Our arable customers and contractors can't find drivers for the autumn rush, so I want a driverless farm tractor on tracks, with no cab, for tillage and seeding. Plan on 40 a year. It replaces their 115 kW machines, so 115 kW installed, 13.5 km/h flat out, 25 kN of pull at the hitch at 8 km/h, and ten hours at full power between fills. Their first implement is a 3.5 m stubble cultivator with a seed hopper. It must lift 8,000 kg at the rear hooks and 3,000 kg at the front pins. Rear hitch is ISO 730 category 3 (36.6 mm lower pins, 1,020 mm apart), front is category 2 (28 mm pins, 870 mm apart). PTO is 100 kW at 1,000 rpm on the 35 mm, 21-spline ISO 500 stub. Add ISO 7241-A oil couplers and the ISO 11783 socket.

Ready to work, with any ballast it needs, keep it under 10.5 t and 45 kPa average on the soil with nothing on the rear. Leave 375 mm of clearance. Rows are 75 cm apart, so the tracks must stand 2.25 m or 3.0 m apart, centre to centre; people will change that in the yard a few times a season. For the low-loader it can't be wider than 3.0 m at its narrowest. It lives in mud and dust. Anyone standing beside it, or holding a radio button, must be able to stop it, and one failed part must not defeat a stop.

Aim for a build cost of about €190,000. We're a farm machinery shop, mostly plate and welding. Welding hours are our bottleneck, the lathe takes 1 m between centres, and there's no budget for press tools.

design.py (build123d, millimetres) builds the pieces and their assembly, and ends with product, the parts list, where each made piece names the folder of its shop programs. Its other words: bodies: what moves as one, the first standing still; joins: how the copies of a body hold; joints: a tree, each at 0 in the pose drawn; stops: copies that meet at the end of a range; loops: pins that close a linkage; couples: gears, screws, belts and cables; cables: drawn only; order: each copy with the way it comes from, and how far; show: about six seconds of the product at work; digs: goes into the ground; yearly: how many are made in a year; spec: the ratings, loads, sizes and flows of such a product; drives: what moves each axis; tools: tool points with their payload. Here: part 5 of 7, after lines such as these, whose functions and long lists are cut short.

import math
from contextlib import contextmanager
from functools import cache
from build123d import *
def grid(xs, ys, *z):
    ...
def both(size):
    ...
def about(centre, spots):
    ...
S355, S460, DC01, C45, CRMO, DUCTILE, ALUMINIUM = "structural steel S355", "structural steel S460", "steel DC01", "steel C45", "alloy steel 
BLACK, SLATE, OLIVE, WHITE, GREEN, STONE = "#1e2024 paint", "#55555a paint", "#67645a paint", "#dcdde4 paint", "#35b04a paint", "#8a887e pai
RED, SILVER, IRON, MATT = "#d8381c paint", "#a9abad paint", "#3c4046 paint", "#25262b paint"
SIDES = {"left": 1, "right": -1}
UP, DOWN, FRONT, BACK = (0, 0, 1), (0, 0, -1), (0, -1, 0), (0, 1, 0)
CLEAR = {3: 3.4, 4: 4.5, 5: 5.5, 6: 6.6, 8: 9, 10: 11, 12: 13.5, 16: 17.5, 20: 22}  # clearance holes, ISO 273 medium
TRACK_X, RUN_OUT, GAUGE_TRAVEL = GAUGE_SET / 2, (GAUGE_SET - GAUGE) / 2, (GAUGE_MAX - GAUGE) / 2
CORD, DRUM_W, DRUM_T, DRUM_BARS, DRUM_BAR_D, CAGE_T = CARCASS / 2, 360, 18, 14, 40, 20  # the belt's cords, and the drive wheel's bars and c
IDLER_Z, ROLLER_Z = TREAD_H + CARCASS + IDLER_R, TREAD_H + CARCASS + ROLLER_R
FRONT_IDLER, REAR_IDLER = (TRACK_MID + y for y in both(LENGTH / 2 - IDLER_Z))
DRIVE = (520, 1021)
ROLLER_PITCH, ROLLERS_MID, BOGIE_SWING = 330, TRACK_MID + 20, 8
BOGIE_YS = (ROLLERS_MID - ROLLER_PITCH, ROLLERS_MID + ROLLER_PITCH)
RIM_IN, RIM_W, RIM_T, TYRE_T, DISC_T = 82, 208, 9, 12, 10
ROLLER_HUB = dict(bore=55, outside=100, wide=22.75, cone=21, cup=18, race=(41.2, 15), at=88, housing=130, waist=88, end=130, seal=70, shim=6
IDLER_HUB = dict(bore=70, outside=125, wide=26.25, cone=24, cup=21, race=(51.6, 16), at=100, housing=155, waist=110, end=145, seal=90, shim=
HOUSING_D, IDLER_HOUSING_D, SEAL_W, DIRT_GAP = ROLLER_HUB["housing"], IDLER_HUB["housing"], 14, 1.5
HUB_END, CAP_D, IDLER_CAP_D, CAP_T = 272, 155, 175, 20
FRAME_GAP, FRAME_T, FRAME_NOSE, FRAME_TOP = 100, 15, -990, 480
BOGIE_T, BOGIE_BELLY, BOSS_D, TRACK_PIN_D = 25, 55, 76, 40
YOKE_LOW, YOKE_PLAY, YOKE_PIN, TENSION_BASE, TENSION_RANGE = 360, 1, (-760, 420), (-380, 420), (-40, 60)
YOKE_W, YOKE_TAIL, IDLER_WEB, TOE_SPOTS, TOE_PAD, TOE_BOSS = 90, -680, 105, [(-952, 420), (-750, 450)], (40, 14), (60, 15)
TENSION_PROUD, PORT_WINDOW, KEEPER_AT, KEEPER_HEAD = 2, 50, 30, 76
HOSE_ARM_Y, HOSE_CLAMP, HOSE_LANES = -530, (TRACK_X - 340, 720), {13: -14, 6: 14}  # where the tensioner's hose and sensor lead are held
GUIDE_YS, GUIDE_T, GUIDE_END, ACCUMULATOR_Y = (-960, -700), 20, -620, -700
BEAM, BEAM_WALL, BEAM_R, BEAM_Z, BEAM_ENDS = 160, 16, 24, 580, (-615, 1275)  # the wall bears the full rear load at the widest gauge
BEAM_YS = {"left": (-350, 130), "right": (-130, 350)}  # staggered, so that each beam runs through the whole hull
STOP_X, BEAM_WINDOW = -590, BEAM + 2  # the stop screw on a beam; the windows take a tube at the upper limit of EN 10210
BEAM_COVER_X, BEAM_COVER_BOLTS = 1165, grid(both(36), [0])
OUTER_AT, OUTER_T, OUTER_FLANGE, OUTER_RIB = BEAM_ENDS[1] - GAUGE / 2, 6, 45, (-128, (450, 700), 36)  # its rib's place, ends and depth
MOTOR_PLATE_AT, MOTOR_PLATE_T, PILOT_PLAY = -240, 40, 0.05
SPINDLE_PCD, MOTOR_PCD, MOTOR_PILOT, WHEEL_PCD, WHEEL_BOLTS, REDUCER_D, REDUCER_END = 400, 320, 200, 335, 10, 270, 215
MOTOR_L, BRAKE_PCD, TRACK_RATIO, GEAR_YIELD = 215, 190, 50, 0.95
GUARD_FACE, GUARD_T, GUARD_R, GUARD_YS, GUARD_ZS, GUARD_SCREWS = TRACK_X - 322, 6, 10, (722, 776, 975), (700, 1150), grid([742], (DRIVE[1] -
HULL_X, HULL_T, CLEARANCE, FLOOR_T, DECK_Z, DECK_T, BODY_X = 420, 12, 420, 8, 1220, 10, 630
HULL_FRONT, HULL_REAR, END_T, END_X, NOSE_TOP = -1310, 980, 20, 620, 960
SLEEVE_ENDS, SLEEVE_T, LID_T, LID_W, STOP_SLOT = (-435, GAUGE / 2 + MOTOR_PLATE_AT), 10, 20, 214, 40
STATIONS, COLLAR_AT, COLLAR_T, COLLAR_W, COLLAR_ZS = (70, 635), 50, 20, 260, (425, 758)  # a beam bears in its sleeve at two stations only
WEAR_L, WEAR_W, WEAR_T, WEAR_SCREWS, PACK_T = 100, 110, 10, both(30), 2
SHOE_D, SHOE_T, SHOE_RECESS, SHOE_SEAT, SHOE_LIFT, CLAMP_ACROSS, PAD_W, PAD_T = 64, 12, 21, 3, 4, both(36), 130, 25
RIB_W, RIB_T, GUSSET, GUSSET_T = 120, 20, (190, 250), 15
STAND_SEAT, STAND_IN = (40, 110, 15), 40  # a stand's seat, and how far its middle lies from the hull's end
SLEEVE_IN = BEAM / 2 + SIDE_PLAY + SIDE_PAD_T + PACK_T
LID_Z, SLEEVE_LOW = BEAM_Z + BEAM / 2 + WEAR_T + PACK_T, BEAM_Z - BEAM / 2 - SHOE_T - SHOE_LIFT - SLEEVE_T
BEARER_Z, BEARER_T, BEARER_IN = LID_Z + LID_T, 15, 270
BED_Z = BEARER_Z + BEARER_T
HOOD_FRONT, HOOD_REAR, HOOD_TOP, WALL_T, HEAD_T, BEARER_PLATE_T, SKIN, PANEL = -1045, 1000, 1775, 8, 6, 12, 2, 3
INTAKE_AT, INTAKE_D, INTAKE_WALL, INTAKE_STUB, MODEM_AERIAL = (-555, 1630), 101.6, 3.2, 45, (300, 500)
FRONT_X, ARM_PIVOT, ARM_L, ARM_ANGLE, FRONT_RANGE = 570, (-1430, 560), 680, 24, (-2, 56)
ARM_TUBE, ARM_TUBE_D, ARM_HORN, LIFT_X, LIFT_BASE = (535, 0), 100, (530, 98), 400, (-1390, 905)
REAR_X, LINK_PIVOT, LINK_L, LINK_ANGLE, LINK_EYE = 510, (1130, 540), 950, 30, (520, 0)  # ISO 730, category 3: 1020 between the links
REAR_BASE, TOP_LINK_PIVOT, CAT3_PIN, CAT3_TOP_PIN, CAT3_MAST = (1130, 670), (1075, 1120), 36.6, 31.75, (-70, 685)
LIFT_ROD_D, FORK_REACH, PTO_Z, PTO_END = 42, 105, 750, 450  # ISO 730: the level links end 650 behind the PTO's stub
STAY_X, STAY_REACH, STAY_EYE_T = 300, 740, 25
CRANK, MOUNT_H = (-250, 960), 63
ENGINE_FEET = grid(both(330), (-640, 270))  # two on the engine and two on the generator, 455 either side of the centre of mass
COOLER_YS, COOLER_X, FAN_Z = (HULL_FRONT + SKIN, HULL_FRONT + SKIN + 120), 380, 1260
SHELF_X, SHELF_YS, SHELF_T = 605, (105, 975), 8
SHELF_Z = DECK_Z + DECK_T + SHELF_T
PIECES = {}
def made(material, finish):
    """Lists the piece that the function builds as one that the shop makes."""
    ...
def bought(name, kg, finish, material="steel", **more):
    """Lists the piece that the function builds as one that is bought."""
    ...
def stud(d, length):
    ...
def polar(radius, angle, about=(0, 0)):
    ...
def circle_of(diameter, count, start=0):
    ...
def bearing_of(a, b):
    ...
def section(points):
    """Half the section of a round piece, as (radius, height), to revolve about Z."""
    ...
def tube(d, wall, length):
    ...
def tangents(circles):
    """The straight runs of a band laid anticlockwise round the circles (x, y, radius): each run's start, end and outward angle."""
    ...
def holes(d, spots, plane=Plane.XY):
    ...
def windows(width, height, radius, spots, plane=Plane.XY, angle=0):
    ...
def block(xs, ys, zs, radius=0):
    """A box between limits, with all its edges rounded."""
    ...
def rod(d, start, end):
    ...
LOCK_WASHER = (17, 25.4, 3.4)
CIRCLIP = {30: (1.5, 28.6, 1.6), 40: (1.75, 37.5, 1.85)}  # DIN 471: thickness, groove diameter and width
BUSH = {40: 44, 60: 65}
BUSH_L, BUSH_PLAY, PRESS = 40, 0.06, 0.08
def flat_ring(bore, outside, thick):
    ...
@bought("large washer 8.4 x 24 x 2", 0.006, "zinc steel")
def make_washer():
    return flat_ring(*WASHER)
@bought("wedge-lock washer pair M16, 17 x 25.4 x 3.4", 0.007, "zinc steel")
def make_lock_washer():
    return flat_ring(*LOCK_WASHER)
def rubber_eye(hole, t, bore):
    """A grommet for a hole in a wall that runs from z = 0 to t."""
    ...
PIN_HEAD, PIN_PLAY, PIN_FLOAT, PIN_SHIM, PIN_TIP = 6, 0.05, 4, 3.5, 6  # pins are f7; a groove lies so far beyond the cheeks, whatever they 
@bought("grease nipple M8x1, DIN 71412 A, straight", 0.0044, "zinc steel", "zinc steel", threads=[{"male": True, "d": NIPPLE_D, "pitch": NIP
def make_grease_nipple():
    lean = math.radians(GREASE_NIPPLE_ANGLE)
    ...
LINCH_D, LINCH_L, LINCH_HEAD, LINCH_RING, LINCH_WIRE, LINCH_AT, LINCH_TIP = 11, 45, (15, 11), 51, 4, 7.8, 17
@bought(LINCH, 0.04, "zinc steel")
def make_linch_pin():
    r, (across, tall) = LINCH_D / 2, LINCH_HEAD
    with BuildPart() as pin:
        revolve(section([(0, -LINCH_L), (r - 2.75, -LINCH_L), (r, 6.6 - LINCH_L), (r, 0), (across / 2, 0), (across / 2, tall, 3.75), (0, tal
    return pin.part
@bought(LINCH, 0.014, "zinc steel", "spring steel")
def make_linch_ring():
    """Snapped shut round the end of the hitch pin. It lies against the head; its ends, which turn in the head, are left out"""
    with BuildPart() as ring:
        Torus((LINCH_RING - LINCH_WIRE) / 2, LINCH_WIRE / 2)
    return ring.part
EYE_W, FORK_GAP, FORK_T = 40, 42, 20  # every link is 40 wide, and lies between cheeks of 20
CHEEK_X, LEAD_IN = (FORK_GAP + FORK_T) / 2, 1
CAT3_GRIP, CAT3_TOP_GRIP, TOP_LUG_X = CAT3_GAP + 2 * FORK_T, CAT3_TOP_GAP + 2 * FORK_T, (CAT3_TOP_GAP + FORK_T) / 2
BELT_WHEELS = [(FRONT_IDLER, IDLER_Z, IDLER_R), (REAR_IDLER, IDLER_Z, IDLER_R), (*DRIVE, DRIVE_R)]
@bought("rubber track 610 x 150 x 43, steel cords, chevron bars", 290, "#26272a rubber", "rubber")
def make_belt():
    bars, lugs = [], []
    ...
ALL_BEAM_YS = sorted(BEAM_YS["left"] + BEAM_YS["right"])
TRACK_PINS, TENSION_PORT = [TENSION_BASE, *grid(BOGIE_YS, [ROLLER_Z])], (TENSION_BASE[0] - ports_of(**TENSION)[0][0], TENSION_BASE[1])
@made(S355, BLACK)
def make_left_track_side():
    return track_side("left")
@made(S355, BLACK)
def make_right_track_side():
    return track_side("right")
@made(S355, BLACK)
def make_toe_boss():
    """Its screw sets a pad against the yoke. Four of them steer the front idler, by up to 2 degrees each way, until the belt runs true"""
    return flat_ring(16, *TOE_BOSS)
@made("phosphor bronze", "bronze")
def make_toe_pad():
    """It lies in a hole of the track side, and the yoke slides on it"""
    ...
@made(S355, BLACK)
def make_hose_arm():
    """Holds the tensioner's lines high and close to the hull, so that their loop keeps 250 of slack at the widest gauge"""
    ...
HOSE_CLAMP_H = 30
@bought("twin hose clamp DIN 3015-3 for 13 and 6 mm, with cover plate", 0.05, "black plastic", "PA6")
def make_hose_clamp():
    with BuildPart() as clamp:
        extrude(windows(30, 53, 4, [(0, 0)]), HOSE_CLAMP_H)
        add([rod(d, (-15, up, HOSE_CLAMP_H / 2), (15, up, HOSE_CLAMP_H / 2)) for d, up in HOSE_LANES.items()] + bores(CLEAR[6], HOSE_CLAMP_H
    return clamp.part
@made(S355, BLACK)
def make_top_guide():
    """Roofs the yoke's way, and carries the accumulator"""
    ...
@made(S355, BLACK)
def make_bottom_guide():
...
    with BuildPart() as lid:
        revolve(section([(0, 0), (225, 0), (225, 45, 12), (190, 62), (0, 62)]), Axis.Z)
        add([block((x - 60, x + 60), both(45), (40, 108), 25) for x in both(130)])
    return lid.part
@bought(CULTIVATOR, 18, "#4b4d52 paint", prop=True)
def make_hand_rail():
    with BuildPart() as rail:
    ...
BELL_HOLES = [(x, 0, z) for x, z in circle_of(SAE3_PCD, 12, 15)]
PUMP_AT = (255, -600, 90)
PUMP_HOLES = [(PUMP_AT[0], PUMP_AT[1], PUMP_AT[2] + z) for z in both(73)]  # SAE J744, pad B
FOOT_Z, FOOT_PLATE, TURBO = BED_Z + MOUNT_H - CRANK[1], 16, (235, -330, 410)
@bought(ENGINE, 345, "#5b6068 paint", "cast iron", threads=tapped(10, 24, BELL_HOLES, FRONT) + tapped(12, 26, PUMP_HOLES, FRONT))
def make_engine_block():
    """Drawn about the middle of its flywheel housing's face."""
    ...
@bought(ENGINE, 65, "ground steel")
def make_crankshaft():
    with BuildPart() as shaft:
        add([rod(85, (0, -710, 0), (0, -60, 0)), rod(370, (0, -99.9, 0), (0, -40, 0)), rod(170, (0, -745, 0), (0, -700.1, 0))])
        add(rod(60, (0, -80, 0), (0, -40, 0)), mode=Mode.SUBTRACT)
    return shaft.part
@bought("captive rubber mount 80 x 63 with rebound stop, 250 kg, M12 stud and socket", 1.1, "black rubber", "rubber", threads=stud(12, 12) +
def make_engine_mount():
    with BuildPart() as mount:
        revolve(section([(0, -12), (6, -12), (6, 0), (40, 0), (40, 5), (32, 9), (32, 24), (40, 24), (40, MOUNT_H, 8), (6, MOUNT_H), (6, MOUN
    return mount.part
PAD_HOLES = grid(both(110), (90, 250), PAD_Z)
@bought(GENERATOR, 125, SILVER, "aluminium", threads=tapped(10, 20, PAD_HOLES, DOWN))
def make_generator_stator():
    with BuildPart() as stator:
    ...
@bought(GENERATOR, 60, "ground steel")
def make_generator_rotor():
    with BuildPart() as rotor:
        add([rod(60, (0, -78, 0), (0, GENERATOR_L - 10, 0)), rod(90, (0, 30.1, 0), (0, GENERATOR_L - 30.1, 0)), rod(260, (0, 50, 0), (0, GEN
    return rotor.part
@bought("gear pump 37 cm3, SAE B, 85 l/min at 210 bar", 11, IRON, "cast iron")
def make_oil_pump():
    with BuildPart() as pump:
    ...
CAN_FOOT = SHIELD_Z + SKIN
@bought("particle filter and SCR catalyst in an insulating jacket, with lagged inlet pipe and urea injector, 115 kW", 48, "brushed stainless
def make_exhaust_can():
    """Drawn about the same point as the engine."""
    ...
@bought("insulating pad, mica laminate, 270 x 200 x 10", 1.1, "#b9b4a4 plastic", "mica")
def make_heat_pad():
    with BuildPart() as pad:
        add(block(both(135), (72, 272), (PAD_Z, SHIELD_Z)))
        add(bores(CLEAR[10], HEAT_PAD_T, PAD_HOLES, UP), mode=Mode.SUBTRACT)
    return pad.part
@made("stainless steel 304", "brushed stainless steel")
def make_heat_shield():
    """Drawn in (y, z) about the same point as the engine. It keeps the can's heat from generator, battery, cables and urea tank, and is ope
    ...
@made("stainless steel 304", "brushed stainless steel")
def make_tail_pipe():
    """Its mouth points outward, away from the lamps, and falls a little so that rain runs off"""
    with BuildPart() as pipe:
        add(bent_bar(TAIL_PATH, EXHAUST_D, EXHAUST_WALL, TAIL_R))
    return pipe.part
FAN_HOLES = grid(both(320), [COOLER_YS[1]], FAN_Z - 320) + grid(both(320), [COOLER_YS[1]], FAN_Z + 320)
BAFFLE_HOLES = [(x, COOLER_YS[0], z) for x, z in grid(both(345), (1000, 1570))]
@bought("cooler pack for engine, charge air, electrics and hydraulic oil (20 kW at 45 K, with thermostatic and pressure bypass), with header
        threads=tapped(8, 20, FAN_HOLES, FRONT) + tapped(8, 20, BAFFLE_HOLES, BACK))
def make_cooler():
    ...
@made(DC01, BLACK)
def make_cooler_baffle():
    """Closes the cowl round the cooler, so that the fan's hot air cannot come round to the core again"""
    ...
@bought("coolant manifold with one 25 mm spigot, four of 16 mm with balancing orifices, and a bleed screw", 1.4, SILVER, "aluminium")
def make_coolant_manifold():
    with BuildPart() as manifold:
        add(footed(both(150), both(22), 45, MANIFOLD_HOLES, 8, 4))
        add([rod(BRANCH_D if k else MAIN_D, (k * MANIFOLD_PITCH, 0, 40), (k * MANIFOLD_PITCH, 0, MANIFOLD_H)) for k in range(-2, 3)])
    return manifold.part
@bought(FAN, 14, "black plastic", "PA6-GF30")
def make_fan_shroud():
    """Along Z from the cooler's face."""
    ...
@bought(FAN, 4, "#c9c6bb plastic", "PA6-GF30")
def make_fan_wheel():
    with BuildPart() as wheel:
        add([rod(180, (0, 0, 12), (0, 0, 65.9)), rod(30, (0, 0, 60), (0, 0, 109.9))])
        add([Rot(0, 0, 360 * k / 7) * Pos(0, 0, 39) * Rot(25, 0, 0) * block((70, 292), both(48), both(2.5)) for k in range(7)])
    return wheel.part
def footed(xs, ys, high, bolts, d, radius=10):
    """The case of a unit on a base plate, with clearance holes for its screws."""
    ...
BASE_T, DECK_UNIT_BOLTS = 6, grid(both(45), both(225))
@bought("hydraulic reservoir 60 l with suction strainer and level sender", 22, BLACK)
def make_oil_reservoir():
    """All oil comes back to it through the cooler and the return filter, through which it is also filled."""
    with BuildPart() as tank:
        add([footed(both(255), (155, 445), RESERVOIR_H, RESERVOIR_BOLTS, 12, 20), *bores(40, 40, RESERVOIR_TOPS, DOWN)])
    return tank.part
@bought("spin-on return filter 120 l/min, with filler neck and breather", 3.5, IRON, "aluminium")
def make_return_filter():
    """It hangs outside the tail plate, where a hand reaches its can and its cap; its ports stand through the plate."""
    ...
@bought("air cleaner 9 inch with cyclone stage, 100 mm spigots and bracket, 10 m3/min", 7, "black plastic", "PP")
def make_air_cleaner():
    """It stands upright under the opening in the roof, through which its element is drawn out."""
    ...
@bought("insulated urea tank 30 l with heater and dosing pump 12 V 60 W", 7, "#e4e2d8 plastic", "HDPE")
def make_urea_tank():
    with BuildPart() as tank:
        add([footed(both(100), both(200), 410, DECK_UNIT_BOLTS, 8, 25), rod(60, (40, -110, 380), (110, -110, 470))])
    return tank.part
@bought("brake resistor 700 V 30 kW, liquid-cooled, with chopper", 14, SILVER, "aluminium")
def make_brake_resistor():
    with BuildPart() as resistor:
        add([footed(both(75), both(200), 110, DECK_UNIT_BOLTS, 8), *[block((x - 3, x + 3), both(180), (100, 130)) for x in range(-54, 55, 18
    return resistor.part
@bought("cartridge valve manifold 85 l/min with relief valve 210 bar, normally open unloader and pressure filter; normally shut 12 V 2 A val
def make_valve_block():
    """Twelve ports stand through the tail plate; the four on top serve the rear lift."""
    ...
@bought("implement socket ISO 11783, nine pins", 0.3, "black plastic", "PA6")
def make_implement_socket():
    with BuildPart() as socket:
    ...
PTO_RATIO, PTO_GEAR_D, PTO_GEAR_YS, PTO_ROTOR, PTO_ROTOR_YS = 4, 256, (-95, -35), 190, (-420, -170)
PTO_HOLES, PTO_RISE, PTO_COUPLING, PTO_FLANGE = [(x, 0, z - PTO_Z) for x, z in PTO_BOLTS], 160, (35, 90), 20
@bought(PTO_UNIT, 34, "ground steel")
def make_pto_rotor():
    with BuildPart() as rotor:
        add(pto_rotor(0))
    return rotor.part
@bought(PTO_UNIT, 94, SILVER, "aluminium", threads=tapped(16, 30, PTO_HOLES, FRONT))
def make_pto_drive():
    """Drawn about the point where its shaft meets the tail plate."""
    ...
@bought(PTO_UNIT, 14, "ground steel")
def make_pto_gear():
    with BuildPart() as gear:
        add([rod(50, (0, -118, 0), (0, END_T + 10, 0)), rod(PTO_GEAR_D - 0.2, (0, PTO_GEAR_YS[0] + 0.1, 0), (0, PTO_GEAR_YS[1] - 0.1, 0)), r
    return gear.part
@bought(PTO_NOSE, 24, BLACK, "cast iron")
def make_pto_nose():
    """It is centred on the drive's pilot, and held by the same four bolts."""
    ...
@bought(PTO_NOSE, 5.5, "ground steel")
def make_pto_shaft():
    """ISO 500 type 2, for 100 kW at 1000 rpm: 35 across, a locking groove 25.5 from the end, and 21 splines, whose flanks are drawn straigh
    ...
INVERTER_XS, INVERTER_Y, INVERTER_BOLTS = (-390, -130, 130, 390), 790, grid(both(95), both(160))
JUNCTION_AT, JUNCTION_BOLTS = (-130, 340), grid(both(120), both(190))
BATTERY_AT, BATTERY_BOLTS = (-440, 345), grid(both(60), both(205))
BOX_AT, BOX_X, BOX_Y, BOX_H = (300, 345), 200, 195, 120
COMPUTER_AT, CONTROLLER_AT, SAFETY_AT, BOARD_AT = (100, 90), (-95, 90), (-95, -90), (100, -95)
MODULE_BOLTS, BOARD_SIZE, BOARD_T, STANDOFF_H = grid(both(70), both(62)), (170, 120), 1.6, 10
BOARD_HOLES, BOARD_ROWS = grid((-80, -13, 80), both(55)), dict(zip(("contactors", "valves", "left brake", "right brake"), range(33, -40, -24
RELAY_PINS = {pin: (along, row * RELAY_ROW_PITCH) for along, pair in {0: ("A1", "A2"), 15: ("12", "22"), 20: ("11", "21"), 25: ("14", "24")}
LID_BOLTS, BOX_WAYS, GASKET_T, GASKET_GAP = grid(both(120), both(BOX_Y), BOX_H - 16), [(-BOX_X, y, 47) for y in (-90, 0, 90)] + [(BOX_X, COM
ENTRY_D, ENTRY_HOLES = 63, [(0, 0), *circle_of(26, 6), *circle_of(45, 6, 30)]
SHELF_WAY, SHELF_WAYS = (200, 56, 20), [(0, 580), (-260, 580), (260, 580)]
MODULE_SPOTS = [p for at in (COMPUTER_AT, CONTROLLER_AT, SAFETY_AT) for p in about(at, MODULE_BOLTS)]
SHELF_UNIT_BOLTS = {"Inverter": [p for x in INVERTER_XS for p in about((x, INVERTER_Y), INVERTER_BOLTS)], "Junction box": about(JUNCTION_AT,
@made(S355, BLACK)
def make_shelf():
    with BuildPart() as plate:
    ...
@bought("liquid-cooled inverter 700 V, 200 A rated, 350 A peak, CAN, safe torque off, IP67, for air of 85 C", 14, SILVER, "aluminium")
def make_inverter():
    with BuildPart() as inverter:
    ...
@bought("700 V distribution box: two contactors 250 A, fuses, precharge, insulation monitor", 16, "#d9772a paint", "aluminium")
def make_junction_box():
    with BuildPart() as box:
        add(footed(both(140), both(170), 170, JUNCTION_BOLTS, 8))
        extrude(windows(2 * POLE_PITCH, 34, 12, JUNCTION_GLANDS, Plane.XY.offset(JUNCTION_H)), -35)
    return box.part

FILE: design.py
@bought("AGM starter battery 12 V 100 Ah for engine bays, 850 A cold cranking, in its tray and heat sleeve", 26, "black plastic", "PP")
def make_battery():
    with BuildPart() as battery:
        add([footed(both(87), both(177), 180, BATTERY_BOLTS, 8, 5), *[rod(18, (50, y, 170), (50, y, 198)) for y in both(140)]])
    return battery.part


@bought("battery isolator 12 V, 300 A steady and 2500 A for 5 s, 22.3 panel hole", 0.15, "#d01e1e plastic", "PA6", threads=stud(22, 16))
def make_isolator():
    with BuildPart() as switch:
        revolve(section([(0, -45), (10, -45), (10, -16), (11, -16), (11, 0), (24, 0), (24, 10), (0, 10)]), Axis.Z)
        add(block(both(30), both(6), (8, 32), 4))
    return switch.part


@made(DC01, STONE)
def make_control_tray():
    """Its corner seams, and the lid's, are welded shut."""
    with BuildPart() as tray:
        add(pan(both(BOX_X), both(BOX_Y), SKIN, BOX_H, SKIN))
        extrude(holes(CLEAR[5], MODULE_SPOTS) + holes(4.2, about(BOARD_AT, BOARD_HOLES)), SKIN, mode=Mode.SUBTRACT)
        add([rod(CLINCH_HOLE, p, (p[0], p[1] * 1.1, p[2])) for p in LID_BOLTS] + [rod(ENTRY_D, p, (p[0] * 1.1, *p[1:])) for p in BOX_WAYS], mode=Mode.SUBTRACT)
    return tray.part


@made(DC01, STONE)
def make_control_lid():
    with BuildPart() as lid:
        add(pan(both(BOX_X + SKIN + 0.1), both(BOX_Y + SKIN + 0.1), BOX_H + GASKET_GAP, BOX_H - 30, SKIN))
        add([rod(CLEAR[6], p, (p[0], p[1] * 1.1, p[2])) for p in LID_BOLTS], mode=Mode.SUBTRACT)
    return lid.part


@bought("self-adhesive gasket frame 404 x 394 x 6, closed-cell epdm foam", 0.02, "black rubber", "foam")
def make_lid_gasket():
    """The tray's rim squeezes it by a third."""
    wide, long = 2 * (BOX_X + SKIN), 2 * (BOX_Y + SKIN)
    with BuildPart() as gasket:
        Box(wide, long, GASKET_T, align=(Align.CENTER, Align.CENTER, Align.MAX))
        fillet(gasket.edges().group_by(Axis.Z)[-1], SKIN)
        Box(wide - 24, long - 24, 2 * GASKET_T, mode=Mode.SUBTRACT)
    return gasket.part


@bought("cable entry plate IP66 for a 63 mm hole in 2 mm sheet, thirteen membranes for cables of 4 to 9", 0.03, "black rubber", "rubber")
def make_grommet():
    """Each membrane is pierced to grip its cable; they are drawn open"""
    with BuildPart() as entry:
        add(rubber_eye(ENTRY_D, SKIN, 0))
        extrude(holes(9, ENTRY_HOLES), 10, both=True, mode=Mode.SUBTRACT)
    return entry.part


@bought("edge grommet strip for 8 mm plate, 480 long", 0.05, "black rubber", "rubber")
def make_shelf_grommet():
    return liner(SHELF_WAY, SHELF_T)


FUSE_PLUG = WALL_T + 4


@bought("sealed fuse and relay box 12 V 200 A with bulkhead plug: main fuse 200 A, fuses of 60, 3 x 25, 20, 3 x 15 and 10 A, two relays for the implement socket", 0.9, "black plastic", "PA6")
def make_fuse_holder():
    with BuildPart() as holder:
        add(footed(both(64), both(45), 70, FUSE_BOLTS, 5, 4))
        extrude(windows(FUSE_WAY[0] - 2, FUSE_WAY[1] - 2, FUSE_WAY[2], [(0, 0)], Plane.XY.offset(2)), -FUSE_PLUG - 2)
    return holder.part


@bought("cable lug 70 mm2, M12", 0.04, "tin", "copper")
def make_earth_lug():
    with BuildPart() as lug:
        add([flat_ring(13, 24, 3), block((10, 22), both(8), (0, 3)), rod(16, (20, 0, 9), (48, 0, 9))])
    return lug.part


@cache
def make_standoff():
    with BuildPart() as standoff:
        revolve(tube(4.2, 0.6, STANDOFF_H).translate((0, 0, STANDOFF_H / 2)), Axis.Z)
    return standoff.part


@bought("navigation computer with four powered Ethernet ports, two CAN ports, LTE modem with aerial socket and inertial unit, 12 V 65 W, for air of 85 C", 2.2, BLACK, "aluminium")
def make_computer():
    with BuildPart() as computer:
        add([footed(both(80), both(50), 60, MODULE_BOLTS, 5, 4), *[block((x - 2, x + 2), both(44), (55, 75)) for x in range(-66, 67, 12)]])
    return computer.part


@bought("vehicle controller, CAN, 20 low-side valve outputs of 3 A, 12 V, for air of 85 C", 1.1, SILVER, "aluminium")
def make_vehicle_controller():
    with BuildPart() as controller:
        add([footed(both(80), both(50), 70, MODULE_BOLTS, 5, 4), *[block((x - 2, x + 2), both(44), (65, 80)) for x in range(-60, 61, 20)]])
    return controller.part


@bought("safety controller, two channels with contact monitoring and reset, CAN, 12 V 5 W, for air of 85 C", 0.9, "#e0b010 paint", "aluminium")
def make_safety_controller():
    with BuildPart() as controller:
        add([footed(both(80), both(50), 70, MODULE_BOLTS, 5, 4), block(both(36), both(16), (66, 76), 3)])
    return controller.part


@made("FR4", "green")
def make_relay_board():
    """Four fused rows, each of two force-guided relays in series, one on each stop channel. They feed the 700 V contactors with the inverters' torque-off
    inputs and the engine's run input, the valves, and each track's two brakes."""
    with BuildPart() as board:
        with BuildSketch():
            Rectangle(*BOARD_SIZE)
            add(holes(3.2, BOARD_HOLES), mode=Mode.SUBTRACT)
        extrude(amount=BOARD_T)
    return board.part


# ---------------------------------------------------------------- Putting it together

PLACES, BODIES, JOINS, ORDER, JOINTS, LOOPS, COUPLES, STOPS, DRIVES = {}, {"hull": []}, [], [], [], [], [], [], []
BENCHES = [ORDER]
FAR, LIFT = 3000, [0, 0, 1500]


def copy_of(piece, place, body="hull", **joins):
    """Adds a copy to a body, with its joins such as weld=[copies], and gives its name."""
    PLACES.setdefault(piece, []).append(place)
    name = f"{piece}-{len(PLACES[piece])}"
    BODIES.setdefault(body, []).append(name)
    JOINS.extend([name, other, kind] for kind, others in joins.items() for other in ([others] if isinstance(others, str) else others))
    return name


def step(names, way=UP, travel=FAR, **how):
    """The next step of the order: the copies come from that way."""
    BENCHES[-1].append({"put": list(names), **(how or {"from": [round(v, 5) for v in Vector(way)], "travel": travel})})
    return names


def put(piece, place, way=UP, body="hull", travel=FAR, **joins):
    return step([copy_of(piece, place, body, **joins)], way, travel)[0]


@contextmanager
def aside(group, way=UP, travel=FAR, **how):
    """What is put inside is built on a bench of its own, and then brought in as one."""
    BENCHES.append([])
    yield
    steps = BENCHES.pop()
    BENCHES[-1].append({"group": group, "steps": steps})
    step(["@" + group], way, travel, **how)


def lengthwise(x, y=0, z=0, turn=0):
    """The place of a piece drawn in (y, z), turned about x."""
    return Location((x, y, z), (turn, 0, 0)) * Plane.YZ.location


def crosswise(y, x=0, z=0):
    """The place of a piece drawn in (x, z); its own Z points forward."""
    return Location((x, y, z)) * Plane.XZ.location


def facing(point, way, x_dir=None):
    return Plane(origin=point, x_dir=x_dir, z_dir=way).location


def spot(place, point):
    return (place * Location(point)).position

def standard(name, bought_as, **more):
    PIECES.setdefault(name, {"bought": bought_as, **more})
    return name


def led(names, way, travel, before):
    """A step that comes from that way, after the moves before it, which are listed from the inside outward."""
    return step(names, path=[[round(v, 3) for v in move] for move in (Vector(way) * travel, *before)]) if before else step(names, way, travel)


def screws(kind, d, length, heads, way, body="hull", before=()):
    """Screws of class 8.8 whose heads bear at the points given. Those in tapped holes are set with thread locker."""
    norm = {"Hex bolt": "ISO4017", "Cap screw": "ISO4762", "Button screw": "ISO7380"}[kind]
    piece = standard(f"{kind} M{d}x{length}", f"{norm} M{d}x{length}")
    return led([copy_of(piece, facing(p, way), body) for p in heads], way, length + 5, before)


def nuts(d, seats, way, before=(), body="hull"):
    return led([copy_of(standard(f"Nut M{d}", f"ISO7040 M{d}"), facing(p, way), body) for p in seats], way, 3 * d, before)


def clinch_nuts(seats, way, sheet):
    step([copy_of(standard("Clinch nut", "CLINCH M6"), facing(p, way), press=sheet) for p in seats], way, 10)


def locked_screw(length, seat, way, body="hull"):
    """An M16 screw on a pair of wedge-lock washers, which hold whichever way its shaft turns."""
    put("Lock washer", facing(seat, way), way, body, 30)
    screws("Hex bolt", 16, length, [Vector(seat) + Vector(way) * LOCK_WASHER[2]], way, body)


def bush(d, place, way, body, seat):
    piece = standard(f"Bush {d}", f"wrapped bronze bush ISO 3547 with grease pockets and hole, {d} x {BUSH[d]} x {BUSH_L}", material="phosphor bronze", finish="bronze", grams=round(d * 2.3))
    return put(piece, place, way, body, 2 * BUSH_L, press=seat)


def circlip(d, point, way, body, shaft):
    thick, groove, wide = CIRCLIP[d]
    piece = standard(f"Circlip {d}", f"shaft circlip DIN 471 {d} x {thick}, groove {groove} x {wide}", material="spring steel", finish="blackened spring steel", grams=round(d * d / 270), flexible=True)
    return put(piece, facing(point, way), way, body, 12, snap=shaft)


def pin(piece, d, grip, x, at, s, body):
    """A headed pin across the plane x, put in from the side s, with its nipple, shims and circlip."""
    head, tip = (s, 0, 0), (-s, 0, 0)
    name = put(piece, facing((x + s * grip / 2, *at), head, (0, s, 0)), head, body, grip + 16)
    put("Grease nipple", facing((x + s * (grip / 2 + PIN_HEAD), *at), head), head, body, 10)
    put(standard(f"Pin shim {d}", f"pack of shims DIN 988 for a {d} mm pin, 0.1 to 2 thick", material="steel", finish="ground steel", grams=19), facing((x - s * grip / 2, *at), tip), tip, body, 15)
    circlip(d, (x - s * (grip / 2 + PIN_FLOAT + 0.05), *at), tip, body, name)
    return name


def track_pin(x, at, s, track):
    pin("Track pin", TRACK_PIN_D, TRACK_GRIP, x, at, s, track)
    screws("Hex bolt", 8, 20, [(x + s * (TRACK_GRIP / 2 + PIN_HEAD), at[0], at[1] + KEEPER_AT)], (s, 0, 0), track)


def lock_nuts(d, seats, way, body="hull"):
    step([copy_of(standard(f"Lock nut M{d}", f"ISO4035 M{d}"), facing(p, way), body) for p in seats], way, 30)


def quick_pin(piece, d, grip, head, way, body, lugs, up=UP):
    """A hitch pin that comes from that way, and its linch pin."""
    # The hitch pin lies loose in its lugs, and may turn. The linch pin comes with its ring, which snaps over the end and keeps it in
    way, up = Vector(way), Vector(up)
    name = put(piece, facing(head, way, up), way, body, grip + 30, rests=lugs)
    seat = Vector(head) - way * (grip + LINCH_AT) + up * (d - PIN_PLAY) / 2
    put("Linch pin", facing(seat, up), up, body, LINCH_L + 5, rests=name)
    put("Linch ring", facing(seat - way * (LINCH_HEAD[0] + LINCH_WIRE) / 2 + up * (LINCH_HEAD[1] + LINCH_WIRE - LINCH_RING) / 2, way), -way, body, 20)


def hinge(name, on, moves, at, axis=(1, 0, 0), **more):
    JOINTS.append({"name": name, "type": "hinge", "on": on, "moves": moves, "at": list(at), "axis": list(axis), **more})


def slide(name, on, moves, at, axis, span, **more):
    JOINTS.append({"name": name, "type": "slide", "on": on, "moves": moves, "at": list(at), "axis": list(axis), "range": list(span), **more})


def axle_in(kind, housing, x, at, carrier, body):
    """Bearings, live axle, spacer and seals in a housing."""
    hub, shaft, bearing, seal = (IDLER_HUB, "Idler axle", "Idler", "Idler seal") if kind == "Idler" else (ROLLER_HUB, "Axle", "Bearing", "Hub seal")
    for s in (1, -1):
        out, seat = (s, 0, 0), facing((x + s * hub["at"], *at), (s, 0, 0))
        if s > 0:
            axle = copy_of(shaft, lengthwise(x, *at), body)
        else:
            put(f"{bearing} spacer", lengthwise(x + SHIM_T / 2, *at), out, body, 400)
            put(f"{bearing} shim", facing((x - cone_faces(**hub)[0] + SHIM_T, *at), out), out, body, 300)
        step([copy_of(f"{bearing} outer ring", seat, carrier, press=housing), copy_of(f"{bearing} inner ring", seat, body, press=axle)], out, 300)
        if s > 0:
            step([axle], (-1, 0, 0), 600)
        put(seal, facing((x + s * (hub["end"] - SEAL_W - 1), *at), out), out, carrier, 200, press=housing)
    hinge(body, carrier, body, (x, *at))


def wheel_on(kind, x, at, body, out):
    """A cast wheel with a vulcanised tyre, clamped by a cap and a screw; gives the tyre."""
    place = facing((x, *at), out, UP)
    with aside(f"{body} {'outer' if x * out[0] > 0 else 'inner'} wheel", out, 300):
        tyre = put(f"{kind} tyre", place, out, body, overmould=put(f"{kind} wheel", place, out, body))
    put(f"{kind} cap", place * Pos(0, 0, HUB_END), out, body, 50)
    locked_screw(45, spot(place, (0, 0, HUB_END + CAP_SEAT)), out, body)
    return tyre


def track_unit(hand, s):
    """One track, from its welded frame to its belt; gives the slide beams and the motor plate."""
    x, out, inward, track = s * TRACK_X, (s, 0, 0), (-s, 0, 0), f"{hand} track"
    front, rear, drive, rotor, yoke = (f"{hand} {name}" for name in ("front idler", "rear idler", "drive", "rotor", "tensioner"))
    turn = Rot(0, 0, 90 - 90 * s)
    cheek = (FRAME_GAP + FRAME_T) / 2
    sides = [put(f"{hand.capitalize()} track side", lengthwise(x - s * cheek), UP, track)]
    guides = [put("Top guide", Pos(x, 0, FRAME_TOP), out, track, weld=sides), put("Bottom guide", Pos(x, 0, YOKE_LOW - FRAME_T - 0.1), out, track, weld=sides)]
    sides.append(put(f"{hand.capitalize()} track side", lengthwise(x + s * cheek), out, track, weld=guides))
    housing = put("Idler housing", lengthwise(x, REAR_IDLER, IDLER_Z), out, track, weld=sides)
    toe = lambda k, across: [(x + k * across, *p) for p in TOE_SPOTS]
    for k, side in zip((-s, s), sides):
        step([copy_of("Toe boss", facing(p, (k, 0, 0)), track, weld=side) for p in toe(k, TRACK_GRIP / 2)], (k, 0, 0))
    put("Hose arm", crosswise(HOSE_ARM_Y) * Rot(0, 90 - 90 * s, 0), inward, track, weld=sides[0])
    stay_y, shift = sum(ALL_BEAM_YS[2:]) - BEAM_YS[hand][1], s * RUN_OUT
    stay = put("Drive stay", Pos(x, stay_y, BEAM_Z) * turn, inward, track, weld=sides[0])
    put("Beam plug", lengthwise(x + s * (STAY_END + DISC_T / 2), stay_y, BEAM_Z), inward, track, weld=stay)
    plate = put("Motor plate", lengthwise(x + s * (MOTOR_PLATE_AT + MOTOR_PLATE_T / 2)), inward, track, weld=stay)
    beams = [put("Slide beam", Pos(shift, y, BEAM_Z) * turn, out, track, weld=sides + [plate] * k) for k, y in enumerate(BEAM_YS[hand])]
    for y, beam in zip(BEAM_YS[hand], beams):
        put("Beam plug", lengthwise(shift + s * (BEAM_ENDS[0] + DISC_T / 2), y, BEAM_Z), inward, track, weld=beam)
    outer = put(f"{hand.capitalize()} outer frame", Pos(x + s * OUTER_AT, 0, 0), out, track, weld=beams)
    put("Frame rib", crosswise(OUTER_RIB[0], x + s * (OUTER_AT + OUTER_T)) * Rot(0, 90 - 90 * s, 0), out, track, weld=outer)
    for y in BEAM_YS[hand]:
        put("Beam cover", Pos(shift + s * BEAM_COVER_X, y, BEAM_Z + BEAM / 2), UP, track, 50)
        screws("Hex bolt", 12, 25, [(*p, BEAM_Z + BEAM / 2 + DISC_T) for p in about((shift + s * BEAM_COVER_X, y), BEAM_COVER_BOLTS)], UP, track)
    axle_in("Idler", housing, x, (REAR_IDLER, IDLER_Z), track, rear)
    backed_off = {}  # the pads lie back in their holes until their screws go in
    for k in (1, -1):
        pads = led([copy_of("Toe pad", facing(p, (k, 0, 0)), track) for p in toe(k, YOKE_W / 2)], (-k, 0, 0), 20, [(0, -FAR, 0)])
        backed_off |= {pad: [k * (FRAME_GAP - YOKE_W) / 2, 0, 0] for pad in pads}

    with aside(yoke, path=[[0, -FAR, 0]], aside=backed_off):
        housing = put("Idler housing", lengthwise(x, FRONT_IDLER, IDLER_Z), UP, yoke)
        cheeks = [put("Yoke plate", lengthwise(x + k * (YOKE_W - FORK_T - 0.2) / 2, FRONT_IDLER, IDLER_Z), (k, 0, 0), yoke, weld=housing) for k in (1, -1)]
        axle_in("Idler", housing, x, (FRONT_IDLER, IDLER_Z), yoke, front)
        ram = step([copy_of("Tension barrel", lengthwise(x, *TENSION_BASE, 180) * Rot(90 - 90 * s, 0, 0), track), copy_of("Tension rod", lengthwise(x, *YOKE_PIN, 180), yoke)], BACK)
        put("Yoke pin", lengthwise(x, *YOKE_PIN), out, yoke, press=[*cheeks, ram[1]])
    track_pin(x, TENSION_BASE, s, track)
    put("Tension valve", facing((x + s * PORT_FACE, *TENSION_PORT), out, (0, s, 0)), out, track, 300)
    for k in (1, -1):
        lock_nuts(16, toe(k, TRACK_GRIP / 2 + TOE_BOSS[1]), (k, 0, 0), track)
        screws("Hex bolt", 16, 35, toe(k, YOKE_W / 2 + TOE_PAD[1] + 35), (k, 0, 0), track)
    clamp = crosswise(HOSE_ARM_Y - DISC_T / 2, s * HOSE_CLAMP[0], HOSE_CLAMP[1])
    put("Hose clamp", clamp, FRONT, track, 50)
    screws("Hex bolt", 6, 40, [spot(clamp, (0, 0, HOSE_CLAMP_H))], FRONT, track)
    put("Accumulator", Pos(x, ACCUMULATOR_Y, FRAME_TOP + GUIDE_T), UP, track, 30)
    slide(yoke, track, yoke, (x, *YOKE_PIN), FRONT, TENSION_RANGE)
    DRIVES.append({"joint": yoke, "by": ram, "rated": 50000, "peak": 105000, "speed": 10, "brake": True})  # at 100 and 210 bar; a check valve holds it up to 100 kN, and a relief valve lets it recoil beyond

    rollers = {}
    for y, end in zip(BOGIE_YS, ("front", "rear")):
        bogie = f"{hand} {end} bogie"
        with aside(bogie, DOWN, 300):
            beam = put("Bogie beam", lengthwise(x, y, ROLLER_Z), UP, bogie)
            boss = put("Bogie boss", lengthwise(x, y, ROLLER_Z), out, bogie, weld=beam)
            housings = {k: put("Axle housing", lengthwise(x, y + k * ROLLER_PITCH / 2, ROLLER_Z), out, bogie, weld=beam) for k in (-1, 1)}
            for k in (-1, 1):
                bush(TRACK_PIN_D, lengthwise(x + k * (BOSS_END - PIN_SEAL[1] - BUSH_L / 2), y, ROLLER_Z), (k, 0, 0), bogie, boss)
                put("Pin seal", facing((x + k * (BOSS_END - PIN_SEAL[1]), y, ROLLER_Z), (k, 0, 0)), (k, 0, 0), bogie, 20, press=boss)
                put("Thrust washer", facing((x + k * BOSS_END, y, ROLLER_Z), (k, 0, 0)), (k, 0, 0), bogie, 20)
                roller = f"{hand} roller {len(rollers) + 1}"
                rollers[roller] = (y + k * ROLLER_PITCH / 2, ROLLER_Z)
                axle_in("Roller", housings[k], x, rollers[roller], bogie, roller)
                STOPS.append({"joint": bogie, "at": k * BOGIE_SWING, "between": [housings[k], sides[0]]})
        track_pin(x, (y, ROLLER_Z), s, track)
        hinge(bogie, track, bogie, (x, y, ROLLER_Z), range=list(both(BOGIE_SWING)), holds_by="load")

    axis = facing((x, *DRIVE), out, (0, s, 0))
    cage = axis * Rot(0, 0, s * (tangents(BELT_WHEELS)[2][2] + 180 / DRUM_BARS))  # each bar stands between two lugs
    hub = step([copy_of("Reducer spindle", axis, track), copy_of("Reducer hub", cage, drive), copy_of("Reducer sun", axis, rotor)], out)
    screws("Hex bolt", 16, 65, [spot(axis, (a, b, MOTOR_PLATE_AT)) for a, b, _ in SPINDLE_HOLES], inward, track)
    drum = put("Drive wheel", cage, out, drive)
    screws("Hex bolt", 20, 50, [spot(cage, (a, b, BOLT_PAD[1])) for a, b, _ in FLANGE_HOLES], out, drive)
    motor = step([copy_of("Track stator", axis, track), copy_of("Track rotor", axis, rotor, press=hub[2])], inward)  # splined into the sun
    screws("Cap screw", 12, 35, [spot(axis, (*p, MOTOR_PLATE_AT - MOTOR_FLANGE)) for p in circle_of(MOTOR_PCD, 4, 45)], inward, track)
    for k in range(BRAKES):
        seat = axis * Pos(0, 0, -k * BRAKE_L)
        step([copy_of("Brake body", seat, track), copy_of("Brake disc", seat, rotor, press=motor[1])], inward)  # splined on the motor's shaft
    screws("Cap screw", 8, 120, [spot(axis, (a, b, MOTOR_BACK - BRAKES * BRAKE_L)) for a, b, _ in BRAKE_HOLES], inward, track)
    hinge(drive, track, drive, (x, *DRIVE))
    hinge(rotor, track, rotor, (x, *DRIVE))
    COUPLES.append({"follows": rotor, "drive": drive, "ratio": -TRACK_RATIO, "between": [hub[2], hub[1]], "unit": True})
    DRIVES.append({"joint": drive, "by": motor, "rated": 130 * TRACK_RATIO * GEAR_YIELD, "peak": 280 * TRACK_RATIO * GEAR_YIELD, "speed": 643, "brake": True})  # 3.75 m/s

    wheels = [("Roller", x, at, body) for body, at in rollers.items()] + [("Idler", x, (y, IDLER_Z), body) for body, y in ((front, FRONT_IDLER), (rear, REAR_IDLER))]
    tyres = {wheel[-1]: wheel_on(*wheel, inward) for wheel in wheels if wheel[-1] != front}
    # The endless belt is not wound: it is pushed on from outside, with over 500 of slack while the outer wheels and both front idler wheels are off.
    # Those go in under it with the tensioner drawn back.
    belt = step([copy_of("Belt", lengthwise(x), track)], in_place="wound")[0]
    tyres[front] = wheel_on("Idler", x, (FRONT_IDLER, IDLER_Z), front, inward)
    for wheel in wheels:
        wheel_on(*wheel, out)
    put(f"{hand.capitalize()} cable guard", Pos(), inward, track)
    screws("Cap screw", 12, 25, [(x + s * (MOTOR_PLATE_AT - GUARD_T), *p) for p in GUARD_SCREWS], inward, track)
    bolted("Line clamp", facing((s * (GUARD_FACE - GUARD_T), *LINE_CLAMP), inward, BACK), 6, 12, LINE_CLAMP_BOLTS, inward, "Button screw", track)
    for body, tyre in tyres.items():
        COUPLES.append({"follows": body, "drive": drive, "between": [tyre, drum], "belt": belt})
    return beams, plate


def along_beam(s, y, along=0):
    """The place of a piece drawn along Z about a slide beam's axis, with its Y upward."""
    return facing((s * along, y, BEAM_Z), (s, 0, 0), (0, s, 0))


def stiffen(piece, s, y, station, way, walls):
    """A station's clamp pad, between two collars or ribs; gives those. Collars have a web between them too."""
    *halves, lid = walls
    first = put(piece, lengthwise(s * (station - COLLAR_AT), y, BEAM_Z), way, weld=walls)
    between = [put("Clamp pad", Pos(s * station, y, SLEEVE_LOW), DOWN, weld=[*halves, first])]
    if piece == "Mouth collar":
        between.append(put("Collar web", crosswise(y, s * station, (BEARER_Z + COLLAR_ZS[1]) / 2), weld=[lid, first]))
    return [first, put(piece, lengthwise(s * (station + COLLAR_AT), y, BEAM_Z), way, weld=walls + between)]


def sleeves_in():
    """The hull's sides and floor round the four sleeves of the gauge slides; gives sides, floor, and each sleeve's halves and lid by its y."""
    left, sleeves, ribs = put("Hull side", lengthwise(HULL_X - HULL_T / 2)), {}, []
    for hand, s in SIDES.items():
        for y in BEAM_YS[hand]:
            with aside(f"sleeve {len(sleeves) + 1}", (-1, 0, 0)):
                half = put("Sleeve", along_beam(s, y), weld=left)
                mate = put("Sleeve mate", along_beam(s, y), (0, -s, 0), weld=[half, left])
                sleeves[y] = [half, mate, put("Sleeve lid", Pos(0, y, LID_Z) * Rot(0, 0, 90 - 90 * s), weld=[half, mate, left])]
                ribs += stiffen("Sleeve rib", s, y, STATIONS[0], DOWN, sleeves[y])
    sides = [left, put("Hull side", lengthwise(HULL_T / 2 - HULL_X), (-1, 0, 0), weld=sum(sleeves.values(), []))]
    floor = put("Hull floor", Pos(0, 0, CLEARANCE + 10), DOWN, weld=sides + ribs)
    for hand, s in SIDES.items():
        for y in BEAM_YS[hand]:
            stiffen("Mouth collar", s, y, STATIONS[1], (s, 0, 0), sleeves[y])
    return sides, floor, sleeves


def line_station(s, y, station, halves):
    """Pads, wear strip and shoes go in through the sleeve's mouth; gives a shoe."""
    x, mouth = s * station, [[s * FAR, 0, 0]]
    for k, half in zip((s, -s), halves):
        with aside(f"side pad {len(PLACES.get('Side pad', [])) + 1}", path=[[0, -k * 15, 0], *mouth]):
            put("Side pad", facing((x, y + k * (SLEEVE_IN - PACK_T), BEAM_Z), (0, -k, 0)), press=half)
            put("Pad shim", facing((x, y + k * SLEEVE_IN, BEAM_Z), (0, -k, 0)), (0, k, 0), travel=30)
    with aside(f"wear strip {len(PLACES.get('Wear strip', [])) + 1}", (s, 0, 0)):
        put("Wear strip", along_beam(s, y, station) * Pos(0, (BEAM + WEAR_T) / 2, 0))
        put("Strip shim", Pos(x, y, LID_Z - PACK_T), travel=30)
    screws("Hex bolt", 8, 30, [(x, y + across, LID_Z + LID_T) for across in WEAR_SCREWS], UP, before=[(0, 0, 200)])
    spots, shoes = grid([x], [y + across for across in CLAMP_ACROSS]), BEAM_Z - BEAM / 2 - SHOE_T
    lock_nuts(20, [(*p, SLEEVE_LOW - PAD_T) for p in spots], DOWN)
    screws("Hex bolt", 20, 55, [(*p, shoes + SHOE_SEAT - 55) for p in spots], DOWN)
    return led([copy_of("Clamp shoe", Pos(*p, shoes)) for p in spots], UP, 10, mouth)[0]


def fit_tracks(sleeves):
    """Each track unit slides into its sleeves over the slack clamp screws, takes its stop screws, and is clamped at the gauge."""
    for hand, s in SIDES.items():
        front, rear = BEAM_YS[hand]
        shoes = [line_station(s, y, station, sleeves[y][:2]) for y in (front, rear) for station in STATIONS]
        with aside(f"{hand} track unit", (s, 0, 0)):
            beams, plate = track_unit(hand, s)
        stops = screws("Cap screw", 20, 30, [(s * (STOP_X + RUN_OUT), y, BEAM_Z + BEAM / 2) for y in (front, rear)], UP, f"{hand} track", before=[(-s * 75, 0, 0), (0, 0, FAR)])
        slide(f"{hand} gauge", "hull", f"{hand} track", (s * TRACK_X, front, BEAM_Z), (s, 0, 0), (-RUN_OUT, GAUGE_TRAVEL - RUN_OUT), holds_by=[shoes[0], beams[0]])
        STOPS.extend({"joint": f"{hand} gauge", "at": end, "between": pair} for end, pair in ((-RUN_OUT, [plate, sleeves[rear][0]]), (GAUGE_TRAVEL - RUN_OUT, [stops[0], sleeves[front][2]])))


def linked(a, b, x, at):
    LOOPS.append({"between": [a, b], "at": [x, *at], "axis": [1, 0, 0]})


def ball_joint(kind, place, way, body, seat):
    """A bought eye with its ball, welded to its seat."""
    step([copy_of(f"{kind} socket", place, body, weld=seat), copy_of(f"{kind} ball", place, body)], way, 200)


def cylinder(kind, name, x, base, eye, moves, stroke, way):
    """A cylinder between the hull and a link, with its two joints and the pin that closes its loop."""
    turn = bearing_of(base, eye)
    flip = Rot(180 * (x > 0), 0, 0)  # ports inboard
    pair = [copy_of(f"{kind} barrel", lengthwise(x, *base, turn) * flip, f"{name} barrel"), copy_of(f"{kind} rod", lengthwise(x, *eye, turn) * flip, f"{name} rod")]
    step(pair + ([copy_of("Tilt valve", lengthwise(x, *base, turn), f"{name} barrel", weld=pair[0])] if kind == "Tilt" else []), way, 400)
    hinge(f"{name} swing", "hull", f"{name} barrel", (x, *base))
    slide(f"{name} stroke", f"{name} barrel", f"{name} rod", (x, *eye), (0, *polar(1, turn)), stroke)
    linked(f"{name} rod", moves, x, eye)
    return pair


def travel_of(sizes, base, eye, stroke):
    out = math.dist(base, eye) - sizes["closed"]
    return round(-out, 1), round(stroke - out, 1)


def weld_hull():
    sides, floor, sleeves = sleeves_in()
    for s, wall in zip((1, -1), sides):
        put("Bearer", Pos(0, 0, BEARER_Z + BEARER_T / 2) * Rot(0, 90 - 90 * s, 0), weld=wall)
    ends = [(HULL_FRONT, ARM_PIVOT[1], 1), (HULL_REAR, LINK_PIVOT[1] - 25, -1)]
    ribs = [put("Hull rib", Pos(0, y + way * RIB_W / 2, z), (0, -way, 0), weld=sides) for y, z, way in ends]
    nose = put("Nose plate", crosswise(HULL_FRONT), FRONT, weld=[floor, ribs[0], *sides])
    tail = put("Tail plate", crosswise(TAIL_Y), BACK, weld=[floor, ribs[1], *sides])
    for end, (y, z, way) in zip((nose, tail), ends):
        for s, wall in zip((1, -1), sides):
            put("Hull gusset", facing((s * HULL_X, y, z), (0, 0, s * way), (s, 0, 0)), (s, 0, 0), weld=[end, wall])
            put("Stand seat", Pos(s * (HULL_X - HULL_T / 2), y + way * STAND_IN, CLEARANCE - STAND_SEAT[2]), DOWN, weld=[end, wall])
    put("Hull rib", Pos(0, HULL_REAR - RIB_W / 2, DECK_Z - RIB_T / 2), weld=[tail, *sides])
    frames = []
    for s, wall in zip((1, -1), sides):
        for k in (-1, 1):
            put("Front cheek", lengthwise(s * (FRONT_X + k * CHEEK_X)), FRONT, weld=nose)
            put("Lift lug", lengthwise(s * (LIFT_X + k * CHEEK_X), *LIFT_BASE), FRONT, weld=nose)
            put("Outer rear cheek" if k > 0 else "Inner rear cheek", lengthwise(s * (REAR_X + k * CHEEK_X)), BACK, weld=tail)
            put("Stay lug", lengthwise(s * (STAY_X + k * CHEEK_X), *LINK_PIVOT, 180), BACK, weld=tail)
        put("Top link lug", lengthwise(s * TOP_LUG_X, *TOP_LINK_PIVOT, 180), BACK, weld=tail)
        deck = put("Deck", Pos(0, 0, DECK_Z + DECK_T / 2) * Rot(0, 90 - 90 * s, 0), weld=[wall, tail])
        frames += [deck, put("Hood frame", lengthwise(s * (BODY_X - BEARER_PLATE_T / 2)), weld=deck)]
    with aside("header"):
        put("Intake stub", crosswise(HOOD_FRONT + WALL_T + INTAKE_STUB / 2, *INTAKE_AT), BACK, weld=put("Header", crosswise(HOOD_FRONT + WALL_T), weld=frames))
    put("Hood end", crosswise(HOOD_REAR), weld=frames)
    for s, wall in zip((1, -1), sides):
        step([copy_of("Side grommet", lengthwise(s * (HULL_X - HULL_T / 2), *at), snap=wall) for at in HULL_WAYS], (s, 0, 0), 40)
    step([copy_of("Nose grommet", crosswise(HULL_FRONT - END_T / 2, *at), snap=nose) for at in NOSE_WAYS], FRONT, 40)
    step([copy_of("Tail grommet", crosswise(HULL_REAR + END_T / 2, *at), snap=tail) for at in TAIL_WAYS], BACK, 40)
    return sleeves


def bolted(piece, place, d, length, spots, way=UP, kind="Hex bolt", body="hull", travel=FAR, before=()):
    """A unit on its base plate, and the screws through it."""
    put(piece, place, way, body, travel)
    screws(kind, d, length, [spot(place, (x, y, BASE_T)) for x, y, *_ in spots], way, body, before)


def on_tail(at):
    """The place of a unit on the outside of the tail plate or of the hood's end."""
    return facing((at[0], TAIL_Y, at[1]), BACK, (-1, 0, 0))


def fit_manifold(y, x, z, length):
    bolted("Coolant manifold", facing((x, y, z), FRONT, (1, 0, 0)), 8, length, MANIFOLD_HOLES, FRONT, "Cap screw", travel=200)


def fit_power_pack():
    pto = Pos(0, HULL_REAR, PTO_Z)
    pair = step([copy_of("Pto drive", pto), copy_of("Pto gear", pto, "pto"), copy_of("Pto rotor", pto, "pto rotor")], path=[[0, -PTO_COUPLING[1] - RIB_W - 10, 0], LIFT])
    step([copy_of("Pto nose", pto), copy_of("Pto shaft", pto, "pto", press=pair[1])], BACK)  # splined onto the gear's shaft
    screws("Hex bolt", 16, 65, [(x, TAIL_Y + PTO_FLANGE, z) for x, z in PTO_BOLTS], BACK)
    hinge("pto", "hull", "pto", (0, TAIL_Y, PTO_Z), BACK)
    hinge("pto rotor", "hull", "pto rotor", (0, HULL_REAR + sum(PTO_GEAR_YS) / 2, PTO_Z + PTO_RISE), BACK)
    COUPLES.append({"follows": "pto rotor", "drive": "pto", "ratio": -PTO_RATIO, "between": [pair[2], pair[1]], "unit": True})
    DRIVES.append({"joint": "pto", "by": pair[::2], "rated": 955, "peak": 1400, "speed": 6000})
    put("Pto guard", Pos(), BACK)
    screws("Hex bolt", 10, 20, [(x, TAIL_Y + PANEL, z) for x, z in GUARD_BOLTS], BACK)
    bolted("Valve block", on_tail(VALVE_AT), 10, 25, VALVE_HOLES, BACK)
    bolted("Return filter", on_tail(FILTER_AT), 10, 25, FILTER_HOLES, BACK)
    bolted("Implement socket", on_tail(SOCKET_AT), 8, 20, SOCKET_HOLES, BACK, "Cap screw")
    fit_manifold(HULL_REAR, *RETURN_AT, 20)
    bolted("Oil reservoir", Pos(0, 0, BED_Z), 12, 20, RESERVOIR_BOLTS)

    step([copy_of("Earth lug", Pos(x, y, BED_Z) * Rot(0, 0, 180 * (x > 0))) for x, y in EARTH_BOLTS])
    screws("Hex bolt", 12, 16, [(*p, BED_Z + 3) for p in EARTH_BOLTS], UP)

    put("Cooler", Pos())
    screws("Hex bolt", 12, 25, [(*p, BED_Z + 10) for p in COOLER_BOLTS], UP, before=[(0, 70, 0), LIFT])
    put("Cooler baffle", crosswise(COOLER_YS[0]))
    screws("Button screw", 8, 12, [(x, y - SKIN, z) for x, y, z in BAFFLE_HOLES], FRONT)
    fan = facing((0, COOLER_YS[1], FAN_Z), BACK, (1, 0, 0))
    pair = step([copy_of("Fan shroud", fan), copy_of("Fan wheel", fan, "fan")], path=[[0, 250, 0], LIFT])
    screws("Cap screw", 8, 20, [(x, y + 5, z) for x, y, z in FAN_HOLES], BACK)
    hinge("fan", "hull", "fan", (0, COOLER_YS[1], FAN_Z), BACK)
    DRIVES.append({"joint": "fan", "by": pair, "rated": 12, "peak": 18, "speed": 14400})

    engine = Pos(0, *CRANK)
    step([copy_of("Engine mount", engine * Pos(x, y, FOOT_Z - MOUNT_H)) for x, y in ENGINE_FEET], UP, 40)
    with aside("engine and generator"):
        pair = step([copy_of("Engine block", engine), copy_of("Crankshaft", engine, "crankshaft")])
        put("Oil pump", engine * Pos(PUMP_AT), BACK, travel=30)
        screws("Hex bolt", 12, 35, [spot(engine, (x, y + 14, z)) for x, y, z in PUMP_HOLES], BACK)
        step([copy_of("Generator stator", engine), copy_of("Generator rotor", engine, "crankshaft", press=pair[1])], BACK)  # splined into the flywheel's coupling
        for x, _, z in BELL_HOLES:
            screws("Cap screw", 10, 35, [spot(engine, (x, FOOT_PLATE, z))], BACK, before=[(x, 0, z)])
    screws("Hex bolt", 12, 30, [spot(engine, (x, y, FOOT_Z + FOOT_PLATE)) for x, y in ENGINE_FEET], UP)
    hinge("crankshaft", "hull", "crankshaft", (0, *CRANK), BACK)
    DRIVES.append({"joint": "crankshaft", "by": pair, "rated": 477, "peak": 610, "speed": 13800})


def fit_exhaust():
    engine = Pos(0, *CRANK)
    put("Heat pad", engine)
    with aside("exhaust", path=[[0, 0, 65], [-55, 0, 0], LIFT]):
        put("Tail pipe", Pos(), (1, 0, 0), weld=put("Exhaust can", engine))
        put("Heat shield", lengthwise(0, *CRANK), BACK)
    for row in sorted({y for _, y, _ in PAD_HOLES}, reverse=True):
        screws("Hex bolt", 10, 35, [spot(engine, (x, y, CAN_FOOT + 8)) for x, y, _ in PAD_HOLES if y == row], UP, before=[(0, -row - 40, 0), LIFT])

def fit_electrics():
    for piece, s, y in (("Brake resistor", 1, DECK_FRONT_UNIT), ("Air cleaner", -1, DECK_FRONT_UNIT), ("Urea tank", -1, DECK_REAR_UNIT)):
        bolted(piece, Pos(s * DECK_UNIT_X, y, DECK_TOP), 8, 16, DECK_UNIT_BOLTS)
    shelf = put("Shelf", Pos(0, 0, DECK_TOP))
    step([copy_of("Shelf grommet", Pos(*at, DECK_TOP + SHELF_T / 2), snap=shelf) for at in SHELF_WAYS], UP, 40)
    screws("Hex bolt", 8, 16, [(s * x, y, SHELF_Z) for s in (1, -1) for x, y in SHELF_BOLTS], UP)
    step([copy_of("Inverter", Pos(x, INVERTER_Y, SHELF_Z)) for x in INVERTER_XS], path=[[0, 0, 20], [0, -60, 0], LIFT])
    step([copy_of("Junction box", Pos(*JUNCTION_AT, SHELF_Z)), copy_of("Battery", Pos(*BATTERY_AT, SHELF_Z))])
    screws("Cap screw", 8, 14, [(*p, SHELF_Z + BASE_T) for spots in SHELF_UNIT_BOLTS.values() for p in spots], UP)
    fit_manifold(HOOD_REAR - WALL_T, *SUPPLY_AT, 14)
    box = Pos(*BOX_AT, SHELF_Z)
    posts = about(BOARD_AT, BOARD_HOLES)
    with aside("control box"):
        tray = put("Control tray", box)
        step([copy_of(standard("Standoff", f"STANDOFF M3x{STANDOFF_H}"), box * Pos(*p), press=tray) for p in posts], DOWN, 20)
        for k in (1, -1):
            clinch_nuts([spot(box, p) for p in LID_BOLTS if p[1] * k > 0], (0, -k, 0), tray)
            step([copy_of("Grommet", box * facing(p, (k, 0, 0), UP), snap=tray) for p in BOX_WAYS if p[0] * k > 0], (k, 0, 0), 20)
        put("Relay board", box * Pos(*BOARD_AT, STANDOFF_H))
        screws("Cap screw", 3, 8, [spot(box, (*p, STANDOFF_H + BOARD_T)) for p in posts], UP)
    step([copy_of(piece, box * Pos(*at, SKIN)) for piece, at in (("Computer", COMPUTER_AT), ("Vehicle controller", CONTROLLER_AT), ("Safety controller", SAFETY_AT))])
    screws("Cap screw", 5, 16, [spot(box, (*p, SKIN + BASE_T)) for p in MODULE_SPOTS], UP)
    with aside("control lid"):
        put("Lid gasket", box * Pos(0, 0, BOX_H + GASKET_GAP), DOWN, glue=put("Control lid", box))
    for k in (1, -1):
        screws("Button screw", 6, 10, [spot(box, (x, y + k * (2 * SKIN + 0.1), z)) for x, y, z in LID_BOLTS if y * k > 0], (0, k, 0))
    for parts, (x, z) in ((["Isolator"], ISOLATOR_AT), (["Sounder"], SOUNDER_AT), *[(["Stop switch", "Stop head"], at) for at in REAR_STOPS]):
        step([copy_of(piece, on_tail((x, z))) for piece in parts], BACK, 50)
        put("Switch nut", facing((x, HOOD_REAR - WALL_T, z), FRONT), FRONT, travel=50)
    bolted("Fuse holder", on_tail(FUSE_AT), 5, 14, FUSE_BOLTS, BACK, "Cap screw", travel=50)
